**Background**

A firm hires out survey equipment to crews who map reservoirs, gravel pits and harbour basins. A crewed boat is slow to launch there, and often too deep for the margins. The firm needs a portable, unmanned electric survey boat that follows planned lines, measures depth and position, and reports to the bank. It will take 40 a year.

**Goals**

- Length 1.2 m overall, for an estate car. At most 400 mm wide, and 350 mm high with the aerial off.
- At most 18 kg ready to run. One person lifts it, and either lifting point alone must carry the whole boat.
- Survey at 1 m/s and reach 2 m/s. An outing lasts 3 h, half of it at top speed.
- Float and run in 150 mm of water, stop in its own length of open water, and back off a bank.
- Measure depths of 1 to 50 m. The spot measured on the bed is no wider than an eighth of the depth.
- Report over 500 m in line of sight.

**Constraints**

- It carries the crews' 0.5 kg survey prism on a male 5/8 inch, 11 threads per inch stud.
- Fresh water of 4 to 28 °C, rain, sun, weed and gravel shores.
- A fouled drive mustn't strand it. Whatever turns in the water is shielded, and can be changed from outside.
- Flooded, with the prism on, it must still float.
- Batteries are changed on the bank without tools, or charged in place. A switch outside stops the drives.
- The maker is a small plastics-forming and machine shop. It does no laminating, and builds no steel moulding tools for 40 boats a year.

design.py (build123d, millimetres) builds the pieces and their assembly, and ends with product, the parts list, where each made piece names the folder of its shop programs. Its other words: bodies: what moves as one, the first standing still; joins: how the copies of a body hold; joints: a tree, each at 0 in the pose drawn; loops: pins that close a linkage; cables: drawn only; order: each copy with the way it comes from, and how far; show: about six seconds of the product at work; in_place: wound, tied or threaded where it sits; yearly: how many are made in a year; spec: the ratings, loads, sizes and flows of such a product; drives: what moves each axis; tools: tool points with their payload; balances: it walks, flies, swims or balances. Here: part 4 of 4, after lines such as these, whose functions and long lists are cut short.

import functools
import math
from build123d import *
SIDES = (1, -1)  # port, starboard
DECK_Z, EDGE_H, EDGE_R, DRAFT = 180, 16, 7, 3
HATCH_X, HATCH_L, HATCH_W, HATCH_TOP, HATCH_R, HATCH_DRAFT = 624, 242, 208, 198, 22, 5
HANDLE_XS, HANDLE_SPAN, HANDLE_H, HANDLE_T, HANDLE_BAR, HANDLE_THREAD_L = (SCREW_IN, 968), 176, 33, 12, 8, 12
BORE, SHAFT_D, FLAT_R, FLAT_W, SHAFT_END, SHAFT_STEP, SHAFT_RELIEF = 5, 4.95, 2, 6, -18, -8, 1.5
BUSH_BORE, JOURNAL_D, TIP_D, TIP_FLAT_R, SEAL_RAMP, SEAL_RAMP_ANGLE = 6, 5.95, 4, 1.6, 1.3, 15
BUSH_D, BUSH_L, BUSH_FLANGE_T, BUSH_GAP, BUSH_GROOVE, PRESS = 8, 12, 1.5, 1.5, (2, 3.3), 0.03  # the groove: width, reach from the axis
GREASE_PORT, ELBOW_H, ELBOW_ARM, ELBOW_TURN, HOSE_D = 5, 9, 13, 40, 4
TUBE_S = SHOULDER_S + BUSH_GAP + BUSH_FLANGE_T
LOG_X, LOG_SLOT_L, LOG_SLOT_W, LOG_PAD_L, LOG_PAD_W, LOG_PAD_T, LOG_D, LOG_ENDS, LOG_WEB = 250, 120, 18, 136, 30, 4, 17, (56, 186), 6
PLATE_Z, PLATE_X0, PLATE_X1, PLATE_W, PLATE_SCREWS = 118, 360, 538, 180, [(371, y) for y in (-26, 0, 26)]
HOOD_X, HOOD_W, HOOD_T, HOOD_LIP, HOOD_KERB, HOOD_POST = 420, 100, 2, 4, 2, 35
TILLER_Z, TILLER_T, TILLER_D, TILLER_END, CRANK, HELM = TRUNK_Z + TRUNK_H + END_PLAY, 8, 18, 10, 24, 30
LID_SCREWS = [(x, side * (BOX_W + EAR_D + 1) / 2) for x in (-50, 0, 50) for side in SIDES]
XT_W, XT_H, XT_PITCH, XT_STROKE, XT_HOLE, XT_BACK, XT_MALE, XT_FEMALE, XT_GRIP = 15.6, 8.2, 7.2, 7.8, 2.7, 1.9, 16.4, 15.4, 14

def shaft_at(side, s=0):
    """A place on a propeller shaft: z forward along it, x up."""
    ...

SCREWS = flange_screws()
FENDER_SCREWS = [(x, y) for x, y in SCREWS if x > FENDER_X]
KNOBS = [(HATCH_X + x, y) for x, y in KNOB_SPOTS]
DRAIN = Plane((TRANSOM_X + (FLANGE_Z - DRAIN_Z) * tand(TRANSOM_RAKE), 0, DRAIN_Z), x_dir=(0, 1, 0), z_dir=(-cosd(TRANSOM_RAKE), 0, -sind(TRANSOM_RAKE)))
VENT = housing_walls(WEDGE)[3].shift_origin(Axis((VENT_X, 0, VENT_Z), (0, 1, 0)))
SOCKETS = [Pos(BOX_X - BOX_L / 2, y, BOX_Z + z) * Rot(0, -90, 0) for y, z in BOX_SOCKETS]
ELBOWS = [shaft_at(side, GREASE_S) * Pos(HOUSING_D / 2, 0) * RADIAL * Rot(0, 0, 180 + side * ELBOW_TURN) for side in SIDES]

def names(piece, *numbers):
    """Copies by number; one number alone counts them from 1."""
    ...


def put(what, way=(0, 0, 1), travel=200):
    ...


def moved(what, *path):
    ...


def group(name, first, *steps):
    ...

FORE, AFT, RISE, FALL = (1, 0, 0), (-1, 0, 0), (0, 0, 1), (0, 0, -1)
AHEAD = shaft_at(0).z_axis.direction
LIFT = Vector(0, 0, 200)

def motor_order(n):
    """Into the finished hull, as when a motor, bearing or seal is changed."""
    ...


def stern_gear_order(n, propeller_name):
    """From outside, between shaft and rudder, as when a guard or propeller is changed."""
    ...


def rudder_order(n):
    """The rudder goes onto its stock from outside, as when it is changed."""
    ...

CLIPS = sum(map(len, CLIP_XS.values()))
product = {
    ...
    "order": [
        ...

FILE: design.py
        moved("@drive", AHEAD * (LOG_ENDS[1] - SHAFT_END + 5), LIFT), moved(names("Bracket washer", 4), AHEAD * 20, LIFT), moved(names("Bracket screw", 4), AHEAD * 20, LIFT),
        {"put": names("Log filler", 2), "in_place": "poured"},
        group("skeg", "Skeg-1", put(names("Insert M4", 5, 6), RISE, 12)), put("@skeg", FALL, 100), put(names("Skeg washer", 2)), put(names("Skeg screw", 2)),
        put("Sealing washer-3", FALL, 50), put("Transducer-1", FALL, 70), put("Stud nut-3"), put("Lead plug-5"),
        put("Plate bridge-1"), put(names("Insert M4", 13, 14)),
        put("Servo bracket-1"), put(names("Sealing washer", 2), FALL, 100), put(names("Rudder trunk", 2), FALL, 140), put(names("Stud nut", 2)),
        put(["Servo case-1", "Servo output-1"]), put(names("Servo screw", 4)), put("Servo horn-1"), put("Horn screw-1"),
        *rudder_order(1), *rudder_order(2),
        put("Tie bar-1"), put(names("Pivot bush", 3)), put(names("Pivot screw", 3)),
        group("aft bulkhead", "Aft bulkhead-1", put("Grommet-1", AFT, 20), put("Stern foam-1", FORE, 20)), put("@aft bulkhead"),
        put("Fore bulkhead-1"), put([*names("Side foam", 2), "Port foam-1", "Starboard foam-1", "Bow foam-1"]), put(names("Cable clip", CLIPS)),
        *motor_order(1), *motor_order(2),
        group("board", "Power board-1", put(names("Pack socket", 2) + names("Controller socket", 2), RISE, 20)),
        group("power", "Heat plate-1", put(names("Standoff", 4), FALL, 20), put(names("Plate grommet", 2), RISE, 20), put(names("Grease nipple", 2), RISE, 20), put(names("Nipple nut", 2), FALL, 20),
              put(names("Motor controller", 2), RISE, 20), put(names("Controller screw", 4), RISE, 30), put("@board", RISE, 20), put(names("Board screw", 4), RISE, 20), put(names("Controller plug", 2), AFT, 12)),
        put("@power"), put("Bracket thermistor-1"), put(names("Plate screw", len(PLATE_SCREWS)) + names("Hood post", 2)),
        put("Battery tray-1"), put(names("Tray screw", 2)), put(["Pack divider-1", "Pack pad-1"]),
        group("box", "Electronics box-1", put(names("Insert M3", 10), RISE, 60), put(names("Box socket", len(SOCKETS)), AFT, 30),
              moved(names("Box nut", len(SOCKETS)), (15, 0, 0), LIFT), put("Sounder board-1", RISE, 60),
              put(names("Spacer", 4), RISE, 60), put("Control board-1", RISE, 40), put(names("Board screw", 5, 6, 7, 8), RISE, 40), put("Box gasket-1", RISE, 20),
              put("Box lid-1", RISE, 20), put(names("Lid screw", len(LID_SCREWS)), RISE, 20), put(names("Insert M3", 11, 12), RISE, 20), put("Radio-1", RISE, 20), put(names("Radio screw", 2), RISE, 30)),
        put("@box"), put(names("Box screw", 4)), put(names("Lead plug", len(SOCKETS)), AFT, 15),
        group("frame", "Flange frame-1", put(names("Flange insert", len(SCREWS)), FALL, 12), put("Satellite receiver-1", RISE, 30), put(names("Receiver screw", 2), FALL, 30)),
        group("deck", "Deck-1", put(["Prism seat-1", *names("Blind nut", len(KNOBS))], FALL, 100), put("Sealing washer-4", RISE, 30), put("Antenna base-1", RISE, 40),
              put("Antenna jack-1", RISE, 30), put("Stud nut-4", FALL, 80),
              put("Sealing washer-5", VENT.z_dir, 20), put("Vent-1", VENT.z_dir, 30), moved("Stud nut-5", VENT.z_dir * -15, (0, 0, -80)), put("Switch panel-1", RISE, 80), put("Main switch-1", FALL, 50), put("Switch boot-1", RISE, 80),
              put(names("Socket washer", 2), RISE, 100), put(names("Charge socket", 2), RISE, 100), put(names("Socket nut", 2), FALL, 30), put("@frame", FALL, 80), put(names("Handle", 2), RISE, 80),
              put(names("Handle screw", 4), FALL, 40), put("Deck foam-1", FALL, 80)),
        put("Hull packing-1"), put("@deck"), put(names("Flange screw", len(SCREWS) - len(FENDER_SCREWS)), FALL),
        put("Fender-1", FORE, 150), put(names("Fender screw", len(FENDER_SCREWS)), FALL),
        *stern_gear_order(1, "Port propeller-1"), *stern_gear_order(2, "Starboard propeller-1"),
        put("Drain washer-1", DRAIN.z_dir, 40), put("Drain plug-1", DRAIN.z_dir, 50),
        put(names("Battery", 2), RISE, 260), {"put": names("Strap", 2), "in_place": "threaded"},  # they lie open under the tray, and are buckled here
        moved(names("Pack plug", 2), (XT_STROKE + 4, 0, 0), LIFT), moved("Drip hood-1", (HATCH_X - HATCH_L / 2 - HOOD_X + 25, 0, 0), LIFT), put(names("Hood screw", 2)),
        group("hatch", "Hatch-1", put(["Hatch gasket-1", "Hatch foam-1"], FALL, 90)), put("@hatch", RISE, 120), put(names("Knob", len(KNOBS)), RISE, 100),
        put(["Whip ferrule-1", "Whip-1"], RISE, 30), {"put": ["Marker tape-1"], "in_place": "tied"}],
    "show": [
        {"move": {"port propeller": -1080, "starboard propeller": 1080}, "seconds": 1.5, "steady": True},
        {"move": {"port propeller": -1620, "starboard propeller": 2160, "helm": -HELM}, "seconds": 1.2, "steady": True},
        {"move": {"port propeller": -2880, "starboard propeller": 2700, "helm": HELM}, "seconds": 1.6, "steady": True},
        {"move": {"port propeller": -3600, "starboard propeller": 3420, "helm": 0}, "seconds": 1, "steady": True},
        {"move": {"port propeller": -3060, "starboard propeller": 2880}, "seconds": 1}],
    "spec": {
        "size": [1200, 350, None], "grams": 16000, "volts": 14.4, "watts": 420,
        "loads": [{"on": f"Handle-{n}", "newtons": 160, "way": RISE, "at": [x, 0, DECK_Z + HANDLE_H - HANDLE_BAR]} for n, x in enumerate(HANDLE_XS, 1)],
        "flows": [{"of": "grease", "bar": 3, "in": (elbow * Pos(ELBOW_ARM - 1, 0, ELBOW_H)).position, "out": (shaft_at(side, TUBE_S - 1) * Pos((JOURNAL_D / 2 + BUSH_GROOVE[1]) / 2, 0)).position}
                  for side, elbow in zip(SIDES, ELBOWS)]},
}
